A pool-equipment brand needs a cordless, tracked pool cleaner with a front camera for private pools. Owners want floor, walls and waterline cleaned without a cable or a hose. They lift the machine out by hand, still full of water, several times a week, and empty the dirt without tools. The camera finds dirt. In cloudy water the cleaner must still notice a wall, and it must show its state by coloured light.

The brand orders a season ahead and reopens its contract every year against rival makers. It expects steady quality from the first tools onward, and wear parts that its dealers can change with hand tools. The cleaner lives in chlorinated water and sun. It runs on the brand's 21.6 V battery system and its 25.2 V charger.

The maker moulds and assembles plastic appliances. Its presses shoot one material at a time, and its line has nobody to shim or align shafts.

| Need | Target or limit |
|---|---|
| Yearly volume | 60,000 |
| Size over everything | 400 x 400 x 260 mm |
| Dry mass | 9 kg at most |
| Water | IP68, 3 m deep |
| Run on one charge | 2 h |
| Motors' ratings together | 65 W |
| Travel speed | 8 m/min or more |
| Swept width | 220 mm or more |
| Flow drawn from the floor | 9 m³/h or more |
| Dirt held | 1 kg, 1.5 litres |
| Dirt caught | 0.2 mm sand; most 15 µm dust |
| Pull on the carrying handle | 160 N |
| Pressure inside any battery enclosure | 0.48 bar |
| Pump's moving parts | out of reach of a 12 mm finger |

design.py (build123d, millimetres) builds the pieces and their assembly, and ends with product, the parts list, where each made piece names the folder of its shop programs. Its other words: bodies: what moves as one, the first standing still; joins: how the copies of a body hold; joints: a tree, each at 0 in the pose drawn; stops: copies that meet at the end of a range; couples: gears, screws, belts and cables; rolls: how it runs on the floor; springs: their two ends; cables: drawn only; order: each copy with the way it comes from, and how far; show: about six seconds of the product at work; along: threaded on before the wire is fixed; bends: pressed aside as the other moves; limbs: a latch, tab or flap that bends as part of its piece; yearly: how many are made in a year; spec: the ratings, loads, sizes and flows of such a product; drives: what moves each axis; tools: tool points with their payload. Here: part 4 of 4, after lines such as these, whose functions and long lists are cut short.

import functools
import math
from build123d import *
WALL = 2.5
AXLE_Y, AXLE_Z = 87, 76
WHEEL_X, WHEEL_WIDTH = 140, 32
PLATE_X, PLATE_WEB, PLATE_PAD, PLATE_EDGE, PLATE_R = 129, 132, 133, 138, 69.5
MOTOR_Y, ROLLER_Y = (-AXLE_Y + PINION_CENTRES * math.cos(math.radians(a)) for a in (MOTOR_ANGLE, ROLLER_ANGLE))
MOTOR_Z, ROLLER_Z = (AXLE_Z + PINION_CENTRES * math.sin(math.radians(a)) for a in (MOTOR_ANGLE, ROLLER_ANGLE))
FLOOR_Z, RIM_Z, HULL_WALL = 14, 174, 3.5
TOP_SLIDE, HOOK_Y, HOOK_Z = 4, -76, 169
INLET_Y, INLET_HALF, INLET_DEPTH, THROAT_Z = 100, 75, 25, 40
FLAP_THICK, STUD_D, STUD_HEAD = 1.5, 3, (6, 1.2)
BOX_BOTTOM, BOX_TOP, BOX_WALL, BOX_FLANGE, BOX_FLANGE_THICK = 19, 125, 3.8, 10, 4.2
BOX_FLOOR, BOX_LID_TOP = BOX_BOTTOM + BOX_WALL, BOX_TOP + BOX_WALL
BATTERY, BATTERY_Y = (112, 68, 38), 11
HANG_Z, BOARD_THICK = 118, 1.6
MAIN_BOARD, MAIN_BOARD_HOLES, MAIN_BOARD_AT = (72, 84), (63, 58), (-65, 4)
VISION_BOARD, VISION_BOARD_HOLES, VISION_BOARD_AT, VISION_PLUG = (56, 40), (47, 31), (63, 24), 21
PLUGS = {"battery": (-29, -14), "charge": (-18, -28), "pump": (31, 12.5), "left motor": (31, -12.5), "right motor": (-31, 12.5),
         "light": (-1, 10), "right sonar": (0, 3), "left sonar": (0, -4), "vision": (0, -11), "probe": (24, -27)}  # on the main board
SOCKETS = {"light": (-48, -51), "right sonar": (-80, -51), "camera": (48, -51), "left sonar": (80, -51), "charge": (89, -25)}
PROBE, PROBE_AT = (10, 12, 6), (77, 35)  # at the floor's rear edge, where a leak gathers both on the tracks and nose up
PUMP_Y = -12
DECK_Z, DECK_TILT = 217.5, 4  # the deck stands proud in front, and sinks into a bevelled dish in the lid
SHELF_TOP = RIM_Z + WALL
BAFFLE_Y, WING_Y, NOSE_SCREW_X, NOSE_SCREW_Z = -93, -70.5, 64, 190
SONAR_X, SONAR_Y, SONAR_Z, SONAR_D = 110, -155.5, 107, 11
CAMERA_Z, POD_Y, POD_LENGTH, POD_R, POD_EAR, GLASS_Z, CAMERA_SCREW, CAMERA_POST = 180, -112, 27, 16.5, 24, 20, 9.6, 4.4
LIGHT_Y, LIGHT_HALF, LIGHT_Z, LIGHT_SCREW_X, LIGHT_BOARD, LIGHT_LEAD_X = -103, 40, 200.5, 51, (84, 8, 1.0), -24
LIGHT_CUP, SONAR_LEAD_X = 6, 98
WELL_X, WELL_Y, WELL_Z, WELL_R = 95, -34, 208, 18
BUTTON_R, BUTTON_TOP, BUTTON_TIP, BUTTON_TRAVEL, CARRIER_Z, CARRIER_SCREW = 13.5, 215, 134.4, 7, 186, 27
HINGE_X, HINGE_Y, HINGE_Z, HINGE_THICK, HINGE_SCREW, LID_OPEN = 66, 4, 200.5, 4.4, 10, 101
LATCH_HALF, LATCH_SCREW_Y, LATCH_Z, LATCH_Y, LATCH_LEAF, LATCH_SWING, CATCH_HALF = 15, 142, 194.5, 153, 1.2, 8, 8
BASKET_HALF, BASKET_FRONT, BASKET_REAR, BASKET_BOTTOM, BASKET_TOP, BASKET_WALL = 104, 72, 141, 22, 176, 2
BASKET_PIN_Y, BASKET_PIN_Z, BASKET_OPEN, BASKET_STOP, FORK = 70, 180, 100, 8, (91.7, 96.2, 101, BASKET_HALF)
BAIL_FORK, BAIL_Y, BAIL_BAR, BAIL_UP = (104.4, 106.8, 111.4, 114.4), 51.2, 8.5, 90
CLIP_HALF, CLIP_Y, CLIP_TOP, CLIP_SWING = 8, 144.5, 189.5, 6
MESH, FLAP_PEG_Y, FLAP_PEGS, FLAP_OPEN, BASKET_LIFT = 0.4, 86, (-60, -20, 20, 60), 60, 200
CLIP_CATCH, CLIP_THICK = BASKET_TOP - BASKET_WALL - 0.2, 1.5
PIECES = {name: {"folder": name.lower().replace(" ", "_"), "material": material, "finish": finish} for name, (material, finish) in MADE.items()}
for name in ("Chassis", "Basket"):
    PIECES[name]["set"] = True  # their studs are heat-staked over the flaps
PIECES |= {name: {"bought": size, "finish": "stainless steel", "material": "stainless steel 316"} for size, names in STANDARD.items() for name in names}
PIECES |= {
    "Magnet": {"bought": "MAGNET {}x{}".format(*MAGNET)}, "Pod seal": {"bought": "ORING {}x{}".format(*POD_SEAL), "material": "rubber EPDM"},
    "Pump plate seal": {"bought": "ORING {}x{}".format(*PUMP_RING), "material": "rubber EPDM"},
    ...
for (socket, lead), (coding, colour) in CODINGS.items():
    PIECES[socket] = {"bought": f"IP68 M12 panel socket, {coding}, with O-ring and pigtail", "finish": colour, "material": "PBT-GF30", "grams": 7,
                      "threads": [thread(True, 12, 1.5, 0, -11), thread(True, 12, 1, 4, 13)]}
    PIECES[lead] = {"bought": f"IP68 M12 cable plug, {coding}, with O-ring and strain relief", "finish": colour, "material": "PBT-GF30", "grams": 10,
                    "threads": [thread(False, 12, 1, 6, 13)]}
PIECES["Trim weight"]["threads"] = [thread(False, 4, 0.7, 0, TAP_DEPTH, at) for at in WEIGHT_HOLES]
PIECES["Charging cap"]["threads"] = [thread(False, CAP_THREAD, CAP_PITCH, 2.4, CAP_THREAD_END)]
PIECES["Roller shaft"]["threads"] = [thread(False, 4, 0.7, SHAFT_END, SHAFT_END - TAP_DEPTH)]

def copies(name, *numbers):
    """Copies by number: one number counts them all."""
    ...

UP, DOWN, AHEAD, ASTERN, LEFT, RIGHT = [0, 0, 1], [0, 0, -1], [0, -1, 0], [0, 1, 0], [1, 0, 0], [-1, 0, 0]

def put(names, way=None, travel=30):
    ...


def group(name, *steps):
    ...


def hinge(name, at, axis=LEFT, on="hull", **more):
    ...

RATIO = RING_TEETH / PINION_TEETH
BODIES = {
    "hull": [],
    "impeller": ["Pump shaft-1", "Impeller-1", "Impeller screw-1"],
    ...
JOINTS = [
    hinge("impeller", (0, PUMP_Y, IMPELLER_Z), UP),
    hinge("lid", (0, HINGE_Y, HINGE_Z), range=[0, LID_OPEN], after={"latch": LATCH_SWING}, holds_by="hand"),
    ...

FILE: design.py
JOINS = [
    ["Trim-1", "Frame-1", "snap"], ["Grille-1", "Shell-1", "snap"], ["Left accent-1", "Shell-1", "glue"], ["Right accent-1", "Shell-1", "glue"],
    ["Camera glass-1", "Camera pod-1", "glue"], ["Potting-1", "Light lens-1", "glue"], ["Potting-1", "Light board-1", "glue"],
    ["Magnet potting-1", "Button-1", "glue"], ["Magnet potting-1", "Magnet-1", "glue"], ["Front float-1", "Shell-1", "press"], ["Duct seal-1", "Shell-1", "glue"],
    ["Pod potting-1", "Pod cap-1", "glue"], ["Heat pad-1", "Box lid-1", "glue"], ["Tether-1", "Shell-1", "snap"], ["Cap seal-1", "Charging cap-1", "press"],
    ["Front mesh-1", "Basket-1", "weld"], ["Rear mesh-1", "Basket-1", "weld"], ["Basket-1", "Inlet flap-1", "stake"],
    ["Cover seal-1", "Basket cover-1", "press"], ["Desiccant-1", "Motor box-1", "glue"], ["Water probe-1", "Motor box-1", "glue"], ["Battery pad-1", "Battery clamp-1", "glue"],
    *([seal, "Motor box-1", "press"] for seal in copies("Drive seal", 4)),
    # Thread-locking compound on the screws that turn or hold a motor
    ["Impeller screw-1", "Pump shaft-1", "glue"], *([screw, "Pump motor-1", "glue"] for screw in copies("Pump motor screw", 4)),
    *([screw, f"Gearmotor-{1 + k // 4}", "glue"] for k, screw in enumerate(copies("Gearmotor screw", 8))),
    *([screw, shaft, "glue"] for screw, shaft in zip(copies("Pinion screw", 4), copies("Gearmotor shaft", 2) + copies("Roller shaft", 2))),
]
COUPLES, DRIVES, TRACK_ORDER, UNITS = [], [{"joint": "impeller", "by": ["Pump motor-1", "Pump shaft-1"], "rated": 0.13, "peak": 0.35, "speed": 2800 * 6}], [], []
for n, s, side in ((1, 1, "left"), (2, -1, "right")):
    out, back, plate, m = [s, 0, 0], [-s, 0, 0], f"{side.title()} side plate-1", n + 2
    brushes = [f"First brush-{n}", *copies("Middle brush", n, n + 2, n + 4), f"Last brush-{n}"]
    BODIES |= {
        f"{side} track": [f"Drive wheel-{n}", f"Wheel bush-{n}", f"Wheel cover-{n}"],
        f"{side} idler": [f"Idler-{n}", f"Wheel bush-{m}", f"Wheel cover-{m}"],
        f"{side} pinion": [f"Gearmotor shaft-{n}", f"Pinion-{n}", f"Pinion screw-{n}"],
        f"{side} roller": [f"Roller shaft-{n}", f"Roller core-{n}", f"Roller float-{n}", *copies("Roller ring", n, m), *brushes, f"Pinion-{m}", f"Pinion screw-{m}"],
    }
    JOINTS += [hinge(f"{side} track", (s * WHEEL_X, -AXLE_Y, AXLE_Z)), hinge(f"{side} idler", (s * WHEEL_X, AXLE_Y, AXLE_Z)),
               hinge(f"{side} pinion", (s * PLATE_X, MOTOR_Y, MOTOR_Z)), hinge(f"{side} roller", (s * PLATE_X, ROLLER_Y, ROLLER_Z))]
    COUPLES += [{"follows": f"{side} pinion", "drive": f"{side} track", "ratio": RATIO, "between": [f"Pinion-{n}", f"Drive wheel-{n}"]},
                {"follows": f"{side} roller", "drive": f"{side} track", "ratio": RATIO, "between": [f"Pinion-{m}", f"Drive wheel-{n}"]},
                {"follows": f"{side} idler", "drive": f"{side} track", "between": [f"Idler-{n}", f"Drive wheel-{n}"], "belt": f"Track-{n}"}]
    # 0.55 N m at 90 rpm from the gearmotor, 3.9:1 at the ring: 23 rpm, which is 10 m/min
    DRIVES.append({"joint": f"{side} track", "by": [f"Gearmotor-{n}", f"Gearmotor shaft-{n}"], "rated": 2, "peak": 5, "speed": 138})
    JOINS += [[f"Sonar-{n}", "Frame-1", "glue"], [f"Float-{n}", "Lid-1", "press"], [f"Basket pin-{n}", "Basket-1", "press"],
              [f"Bail pin-{n}", "Basket-1", "press"], [f"Filter frame-{n}", "Basket-1", "snap"], [f"Fine filter-{n}", f"Filter frame-{n}", "glue"],
              [f"Lid seal-{n}", "Frame-1", "glue"], ["Chassis-1", f"Drain flap-{n}", "stake"], [f"Pump seal-{n}", "Pump plate-1", "press"],
              *([brush, f"Roller core-{n}", "press"] for brush in brushes), *([bush, plate, "snap"] for bush in copies("Shaft bush", n, m))]
    for k, wheel_copy in ((n, f"Drive wheel-{n}"), (m, f"Idler-{n}")):
        JOINS += [[f"Wheel bush-{k}", wheel_copy, "press"], [f"Wheel cover-{k}", wheel_copy, "snap"]]
        UNITS.append(group(f"wheel {k}", put(wheel_copy), put(f"Wheel bush-{k}", back)))
    UNITS += [
        # The wheels go into the track from outside, their flanges last; a spreader then brings them to the stubs' distance
        group(f"{side} track", put(f"Track-{n}"), put(f"@wheel {n}", out, 50), put(f"@wheel {m}", out, 50)),
        group(f"{side} gearmotor", put([f"Gearmotor-{n}", f"Gearmotor shaft-{n}"]), put(f"{side.title()} motor bracket-1", out, 60), put(copies("Gearmotor screw", 8)[4 * n - 4:4 * n], out)),
        group(f"{side} roller", put(f"Roller core-{n}"), *(put(brush, LEFT, 130) for brush in brushes), put(f"Roller float-{n}", out, 120),
              put(f"Roller ring-{n}", back), put(f"Roller ring-{m}", out), put(f"Roller shaft-{n}", out, 150)),
        group(f"{side} plate", put(plate), put(copies("Shaft bush", n, m), out), put(f"Side filler-{n}", out), put(copies("Filler screw", 2 * n - 1, 2 * n), back, 50)),
        group(f"filter {n}", put(f"Filter frame-{n}"), put(f"Fine filter-{n}", [0, s, 0], 40)),
        group(f"{side} hinge", put(f"Hinge lug-{n}"), {"put": [f"Hinge arm-{n}"], "path": [[0, 0, 10.5], [0, -11.2, 0], [40, 0, 0]]}),
    ]
    TRACK_ORDER += [put(f"@{side} roller", out, 150), put(f"@{side} plate", out, 60), put(copies("Plate screw", 10)[5 * n - 5:5 * n], out),
                    put(copies("Pinion", n, m), out), put(copies("Pinion screw", n, m), out), put(f"@{side} track", out, 50),
                    put(copies("Hub cap", n, m), out), put(copies("Hub screw", n, m), out), put(copies("Wheel cover", n, m), out)]

ORDER = [
    *UNITS,
    group("pump plate", put("Pump plate-1"), put("Pump seal-1", UP), put("Pump seal-2", UP), put("Pump plate seal-1", UP)),
    group("pump", put(["Pump motor-1", "Pump shaft-1"]), put("@pump plate", UP, 70), put(copies("Pump motor screw", 4), UP)),  # with heat paste on the motor's face
    group("box lid", put("Box lid-1"), put([*copies("Box socket", 2), "Light socket-1", "Camera socket-1", "Power socket-1", "Relief valve-1"], UP), put(copies("Box socket nut", 6), DOWN),
          put("@pump", DOWN, 70), put(copies("Pump plate screw", 4), DOWN, 70), put("Heat pad-1", DOWN),
          put(["Main board-1", "Vision module-1"], DOWN, 70), put(copies("Board screw", 8), DOWN)),
    group("clamp", put("Battery clamp-1"), put("Battery pad-1", DOWN, 40)),
    group("sealed box", put("Motor box-1"), *(put(f"Drive seal-{k}", [(-1) ** (k + 1), 0, 0]) for k in range(1, 5)), put("Desiccant-1", UP, 120), put("Water probe-1", UP, 120),
          {"put": ["@left gearmotor"], "path": [[-43, 0, 0], [0, 0, 110]]}, {"put": ["@right gearmotor"], "path": [[43, 0, 0], [0, 0, 110]]},
          put(copies("Bracket screw", 4), UP, 110), put("Battery-1", UP, 110), put("@clamp", UP, 110), put(copies("Clamp screw", 2), UP, 110),
          put("Box gasket-1", UP), put("@box lid", UP, 70), put(copies("Box screw", 14), UP),
          put("Impeller-1", UP), put("Impeller screw-1", UP), put("Duct-1", UP), put(copies("Duct screw", 4), UP, 80)),
    group("cover", put("Basket cover-1"), put("Cover seal-1", DOWN)),
    group("basket", put("Basket-1"), put("Inlet flap-1", UP, 150), {"put": ["Front mesh-1"], "path": [[0, 5, 0], [0, 0, 150]]}, {"put": ["Rear mesh-1"], "path": [[0, -5, 0], [0, 0, 150]]},
          put("@filter 1", AHEAD, 50), put("@filter 2", ASTERN, 50), put("@cover", UP), put("Basket pin-1", LEFT), put("Basket pin-2", RIGHT),
          put("Bail-1", UP), put("Bail pin-1", LEFT), put("Bail pin-2", RIGHT)),
    group("frame", put("Frame-1"), put("Trim-1", AHEAD, 40), put(copies("Sonar", 2), ASTERN), put(copies("Lid seal", 2), UP)),
    group("camera", put("Pod cap-1"), put("Pod seal-1", AHEAD), put("Camera-1", AHEAD), put(copies("Camera screw", 2), AHEAD), {"put": ["Pod potting-1"], "in_place": "poured"}),
    group("pod", put("Camera pod-1"), put("Camera glass-1", ASTERN)),
    group("nose", put("Nose-1"), put("@pod", ASTERN, 70), put("@camera", ASTERN, 70), put(copies("Pod screw", 2), ASTERN, 60)),
    group("light", put("Light lens-1"), put("Light board-1", DOWN), {"put": ["Potting-1"], "in_place": "poured"}),
    group("button", put("Button-1"), put("Magnet-1", DOWN), {"put": ["Magnet potting-1"], "in_place": "poured"}),
    group("cap", put("Charging cap-1"), put("Cap seal-1", DOWN)),
    group("lid", put("Lid-1"), put(copies("Float", 2), DOWN, 40), put("Latch-1", DOWN, 40), put(copies("Latch screw", 2), DOWN, 40)),
    group("shell", put("Shell-1"), {"put": ["Left accent-1"], "path": [[-3.3, 0, 0], [0, 0, -30]]}, {"put": ["Right accent-1"], "path": [[3.3, 0, 0], [0, 0, -30]]},
          put("@light", DOWN, 40), put(copies("Light screw", 2), DOWN, 40), put("@nose", AHEAD, 60), put(copies("Nose screw", 2), ASTERN),
          put("Charging socket-1", UP), put("Socket nut-1", DOWN, 50), put("@cap", UP), put("Tether-1", UP, 55),
          put("@button", DOWN, 60), put("Button spring-1", DOWN, 90), put("Button carrier-1", DOWN, 80), put(copies("Carrier screw", 2), DOWN),
          put("@left hinge", DOWN, 60), put("@right hinge", DOWN, 60), put("Duct seal-1", DOWN, 60), put("Front float-1", DOWN, 60),
          put(copies("Lug screw", 4), DOWN, 50), put("@lid", UP, 70), put(copies("Arm screw", 4), DOWN, 50)),
    group("top", put("@frame"), put("@shell", UP, 100), put(copies("Shell screw", 4), DOWN)),
    put("Chassis-1"), put(copies("Drain flap", 2), ASTERN), put(copies("Trim weight", 2), UP, 170), put(copies("Weight screw", 4), DOWN),
    put("Centre support-1", DOWN, 110), put(copies("Support screw", 2), DOWN, 20),
    put("Handle-1", AHEAD), put(copies("Handle screw", 4), ASTERN), put("@sealed box", UP, 170), put(copies("Foot screw", 4), DOWN), put("@basket", UP, 170),
    # The plugs hang on the top's leads, and go in while it rests on a stand over the chassis; the leads' slack then lies in loops in front of the duct
    put([*copies("Lead plug", 2), "Light plug-1", "Camera plug-1", "Power plug-1"], UP), {"put": ["@top"], "path": [[0, -TOP_SLIDE, 0], [0, 0, 140]]},
    put(copies("Frame screw", 2), DOWN, 50), put("Grille-1", UP), *TRACK_ORDER,
]


def cable(d, *points, finish="black rubber"):
    return {"d": d, "finish": finish, "through": [["hull", list(at), list(way)] for at, way in points]}


def plug(name):
    return (MAIN_BOARD_AT[0] + PLUGS[name][0], MAIN_BOARD_AT[1] - PLUGS[name][1], HANG_Z - BOARD_THICK), UP


def vision_plug(s):
    return (VISION_BOARD_AT[0] + s * VISION_PLUG, VISION_BOARD_AT[1], HANG_Z - 7)


def outer_end(name):
    return (*SOCKETS[name], BOX_LID_TOP + 28), DOWN


def inner_end(name):
    return (*SOCKETS[name], BOX_TOP - 7.2), DOWN


def over_motor(x):
    return (x, MOTOR_Y + 7, MOTOR_Z + 22), (0, 1, -0.3)


def sonar_way(s):
    """Up beside the handle, over the shelf and through the baffle's notch; then a loop along the chassis's wall."""
    z, inward = SHELF_TOP + 1.7, (-s, 0, 0)
    return (((s * SONAR_X, SONAR_Y + 13, SONAR_Z), ASTERN), ((s * 113, -126, 121), UP), ((s * 112, -121, 150), (0, 0.2, 1)), ((s * 101, -112, 174), (-s * 0.3, 0.6, 1)),
            ((s * SONAR_LEAD_X, BAFFLE_Y - 6, z + 0.5), ASTERN), ((s * SONAR_LEAD_X, BAFFLE_Y + 4, z), ASTERN), ((s * 112, -55, 168), ASTERN), ((s * 113, -24, 165), ASTERN),
            ((s * 113, -11, 152), DOWN), ((s * 113, -24, 139), AHEAD), ((s * 111, -58, 139), AHEAD), ((s * 96, -74, 140), inward), ((s * 81, -76, 156), UP), ((s * 80, -63.5, 169.5), ASTERN))


CABLES = [
    # Outside the box each lead has a loop, and 230 mm or more are free: its plug is screwed on with the top 140 mm up
    cable(4, ((WELL_X, WELL_Y, WELL_Z - 18), DOWN), ((99, -18, 175), ASTERN), ((101, 30, 176), ASTERN), ((101, 46, 160), DOWN), ((84, 46, 143), RIGHT),
          ((66, 28, 142), AHEAD), ((76, 8, 143), (1, -0.5, 0.1)), ((89, 2, 158), UP), ((89, -12, 171), AHEAD), outer_end("charge")),
    cable(3, ((LIGHT_LEAD_X, LIGHT_Y, LIGHT_Z - 1.5), DOWN), ((LIGHT_LEAD_X, LIGHT_Y, 189), DOWN), ((LIGHT_LEAD_X, BAFFLE_Y, SHELF_TOP + 1.8), ASTERN), ((-14, -82, 177), (1, 0, -0.3)),
          ((2, -84, 169), (1, 0, -0.4)), ((34, -84, 163), LEFT), ((46, -84, 151), DOWN), ((34, -84, 139), RIGHT), ((-34, -80, 139), RIGHT), ((-48, -76, 156), UP),
          ((-48, -63.5, 169.5), ASTERN), outer_end("light")),
    cable(4, ((0, POD_Y - CAMERA_POST, CAMERA_Z), ASTERN), ((0, BAFFLE_Y + 3, CAMERA_Z), ASTERN), ((-3, -74, 171), (-0.6, 0.5, -0.6)), ((-22, -68, 165), RIGHT), ((-35, -69, 152), DOWN),
          ((-22, -71, 139), LEFT), ((32, -75, 139), LEFT), ((48, -77, 157), UP), ((48, -64, 170.5), ASTERN), outer_end("camera")),
    cable(3, *sonar_way(-1), outer_end("right sonar")),
    cable(3, *sonar_way(1), outer_end("left sonar")),
    # Inside the box. The leads of battery, geared motors and water probe are about 250 mm long: they are plugged in with the lid lying beside the box
    cable(4, ((-BATTERY[0] / 2, 6, 48), RIGHT), ((-76, 26, 45), ASTERN), ((-79, 44, 62), UP), ((-80, 24, 79), AHEAD), ((-82, -2, 74), (0, -1, -0.5)), ((-86, -14, 58), DOWN),
          ((-92, 2, 43), ASTERN), ((-95, 18, 62), UP), plug("battery"), finish="red rubber"),
    cable(4, inner_end("charge"), ((70, -10, 98), (-1, 0.8, -0.2)), ((0, 32, 86), RIGHT), ((-62, 32, 88), RIGHT), plug("charge")),
    cable(4, ((-21, PUMP_Y, 74), RIGHT), ((-36, PUMP_Y + 1, 90), UP), plug("pump")),
    cable(4, ((32, MOTOR_Y + 18, MOTOR_Z), ASTERN), ((50, -6, 77), LEFT), ((72, -4, 74), LEFT), ((90, 16, 74), ASTERN), ((70, 36, 74), RIGHT), ((10, 18, 80), RIGHT), ((-14, 17, 80), RIGHT),
          plug("left motor")),
    cable(4, ((-44, MOTOR_Y + 18, MOTOR_Z - 2), ASTERN), ((-44, 2, 71), ASTERN), ((-26, 19, 70), LEFT), ((-8, 19, 70), LEFT), ((5, 32, 70), ASTERN), ((-8, 45, 70), RIGHT), ((-44, 42, 71), RIGHT),
          ((-62, 18, 75), AHEAD), ((-78, -8, 86), (-1, -0.2, 0.4)), plug("right motor")),
    cable(3, inner_end("light"), over_motor(-50), ((-60, -17, 97), (-0.4, 1, 0)), plug("light")),
    cable(3, inner_end("right sonar"), over_motor(-79), ((-71, -12, 93), (0.4, 1, 0)), plug("right sonar")),
    cable(3, inner_end("left sonar"), over_motor(78), ((45, 4, 93), (-1, 1, -0.2)), ((0, 22, 90), RIGHT), ((-50, 14, 90), (-1, -0.4, 0)), plug("left sonar")),
    cable(3, inner_end("camera"), over_motor(50), ((74, 8, 88), (0.6, 1, 0)), (vision_plug(1), UP)),
    cable(3, (vision_plug(-1), DOWN), ((24, 26, 96), RIGHT), ((-50, 22, 96), (-1, -0.3, 0)), plug("vision"), finish="grey rubber"),
    cable(3, ((*PROBE_AT, BOX_FLOOR + PROBE[2]), UP), ((86, 43, 58), (0.3, 0.2, 1)), ((90, 45, 91), UP), ((76, 45, 105), RIGHT), ((30, 45, 72), RIGHT), ((-24, 43, 85), RIGHT),
          ((-41, 33, 103), (0, -0.3, 1)), plug("probe"), finish="grey rubber"),
]

product = {
    "name": "Cordless tracked pool cleaner with camera",
    "yearly": 60000,
    "pieces": PIECES,
    "bodies": BODIES,
    "joins": JOINS,
    "joints": JOINTS,
    "couples": COUPLES,
    "drives": DRIVES,
    "tools": [{"on": "Basket-1", "at": [0, INLET_Y, THROAT_Z], "payload_kg": 1}],
    "stops": [{"joint": "lid", "at": 0, "between": ["Lid-1", "Frame-1"]}, {"joint": "lid", "at": LID_OPEN, "between": ["Hinge arm-1", "Hinge lug-1"]},
              {"joint": "button", "at": 0, "between": ["Button-1", "Shell-1"]}, {"joint": "button", "at": BUTTON_TRAVEL, "between": ["Button-1", "Button carrier-1"]},
              {"joint": "basket", "at": 0, "between": ["Basket-1", "Chassis-1"]}, *({"joint": "bail", "at": at, "between": ["Bail-1", "Basket-1"]} for at in (0, BAIL_UP)),
              {"joint": "basket cover", "at": 0, "between": ["Basket cover-1", "Basket-1"]}, {"joint": "basket cover", "at": BASKET_OPEN, "between": ["Basket cover-1", "Basket-1"]}],
    "limbs": [{"name": "latch", "of": "Latch-1", "box": [[-LATCH_HALF - 1, LATCH_Y - 3, RIM_Z - 8], [LATCH_HALF + 1, LATCH_Y + 6, LATCH_Z - 2]],
               "at": [0, LATCH_Y + LATCH_LEAF / 2, LATCH_Z - 1], "axis": RIGHT, "range": [0, LATCH_SWING]},
              {"name": "clip", "of": "Basket cover-1", "box": [[-CLIP_HALF - 1, CLIP_Y - 1.5, CLIP_CATCH - 4], [CLIP_HALF + 1, CLIP_Y + 4, CLIP_TOP - 3.5]],
               "at": [0, CLIP_Y + 0.6, CLIP_TOP - 3], "axis": RIGHT, "range": [0, CLIP_SWING]},
              {"name": "inlet flap", "of": "Inlet flap-1", "box": [[-80, 5, -1], [80, 32, 3]], "at": [0, FLAP_PEG_Y + 5, THROAT_Z + BASKET_WALL + FLAP_THICK / 2], "axis": LEFT, "range": [0, FLAP_OPEN]}],
    "springs": [{"copy": "Button spring-1", "from": ["hull", [-WELL_X, WELL_Y, CARRIER_Z + WALL]], "to": ["button", [-WELL_X, WELL_Y, BUTTON_TOP - WALL]]}],
    "bends": [["Tether-1", "Charging cap-1"]],
    # It is the tracks' cleats that touch the floor; the drive wheels roll inside them
    "rolls": {"along": AHEAD, "wheels": [["left track", "Drive wheel-1"], ["right track", "Drive wheel-2"]]},
    # Rails. 21.6 V, 5 A fuse: from the battery through the main switch to the three drivers. Only the button's Hall switch and the switch's latch
    # stay live: 30 uA when off. A press switches on; the controller switches off, and so does a long press without it.
    # Charge, 25.2 V 2 A: through a diode and a switch that the controller closes only while the pack is between 0 and 45 C and the probe on the box's floor is dry.
    # 5 V, 1.5 A step-down, from battery or charger: vision module and camera, Hall sensors, and through a polyfuse sonars and light. 3.3 V, 0.4 A: controller, gyroscope.
    # Pump motor (1.6 A on the floor, 2.3 A on a wall, limit 2.8 A): an MCT8316Z, which loses 0.9 W. Geared motors (0.2 to 0.4 A, limit 1.2 A): one L6235 each.
    # Each motor has three phases and five Hall wires in one cable. The drivers are off until the controller enables them;
    # it cuts them at the button, while it charges, and when the tachos show a jam or a dry pump.
    # The 65 W are the three motors' ratings together; a cycle's mean is 46 W, so that the pack's 99 Wh last two hours.
    "cables": CABLES,
    "order": ORDER,
    "show": [{"move": {"button": BUTTON_TRAVEL}, "seconds": 0.2}, {"move": {"button": 0}, "light": True, "seconds": 0.2},
             {"move": {"roll": 300, "impeller": 3600, "inlet flap": FLAP_OPEN}, "seconds": 1.8, "steady": True}, {"move": {"roll": 130, "impeller": 5760}, "seconds": 1, "steady": True},
             {"move": {"inlet flap": 0, "latch": LATCH_SWING}, "seconds": 0.2}, {"move": {"lid": LID_OPEN}, "seconds": 0.8}, {"move": {"bail": BAIL_UP}, "seconds": 0.3},
             {"move": {"basket": BASKET_LIFT}, "seconds": 0.8}, {"move": {"bail": 0, "clip": CLIP_SWING}, "seconds": 0.3}, {"move": {"basket cover": BASKET_OPEN}, "seconds": 0.7}],
    "spec": {"size": [360, 360, 240], "grams": 8000, "volts": 21.6, "watts": 65, "ip": 68, "run_hours": 2,
             "loads": [{"on": "Handle-1", "newtons": 160, "way": AHEAD}, {"in": "Motor box-1", "bar": 0.48}],
             # At 2800 rpm the pump gives about 12 m3/h against 5 kPa; about a tenth of it comes in by the cross seam and the button's gap, which let the air out
             "flows": [{"of": "water", "bar": 0.05, "in": [0, INLET_Y, FLOOR_Z + 4], "out": [0, PUMP_Y + 20, DECK_Z - 9], "open": {"inlet flap": FLAP_OPEN}}]},
}
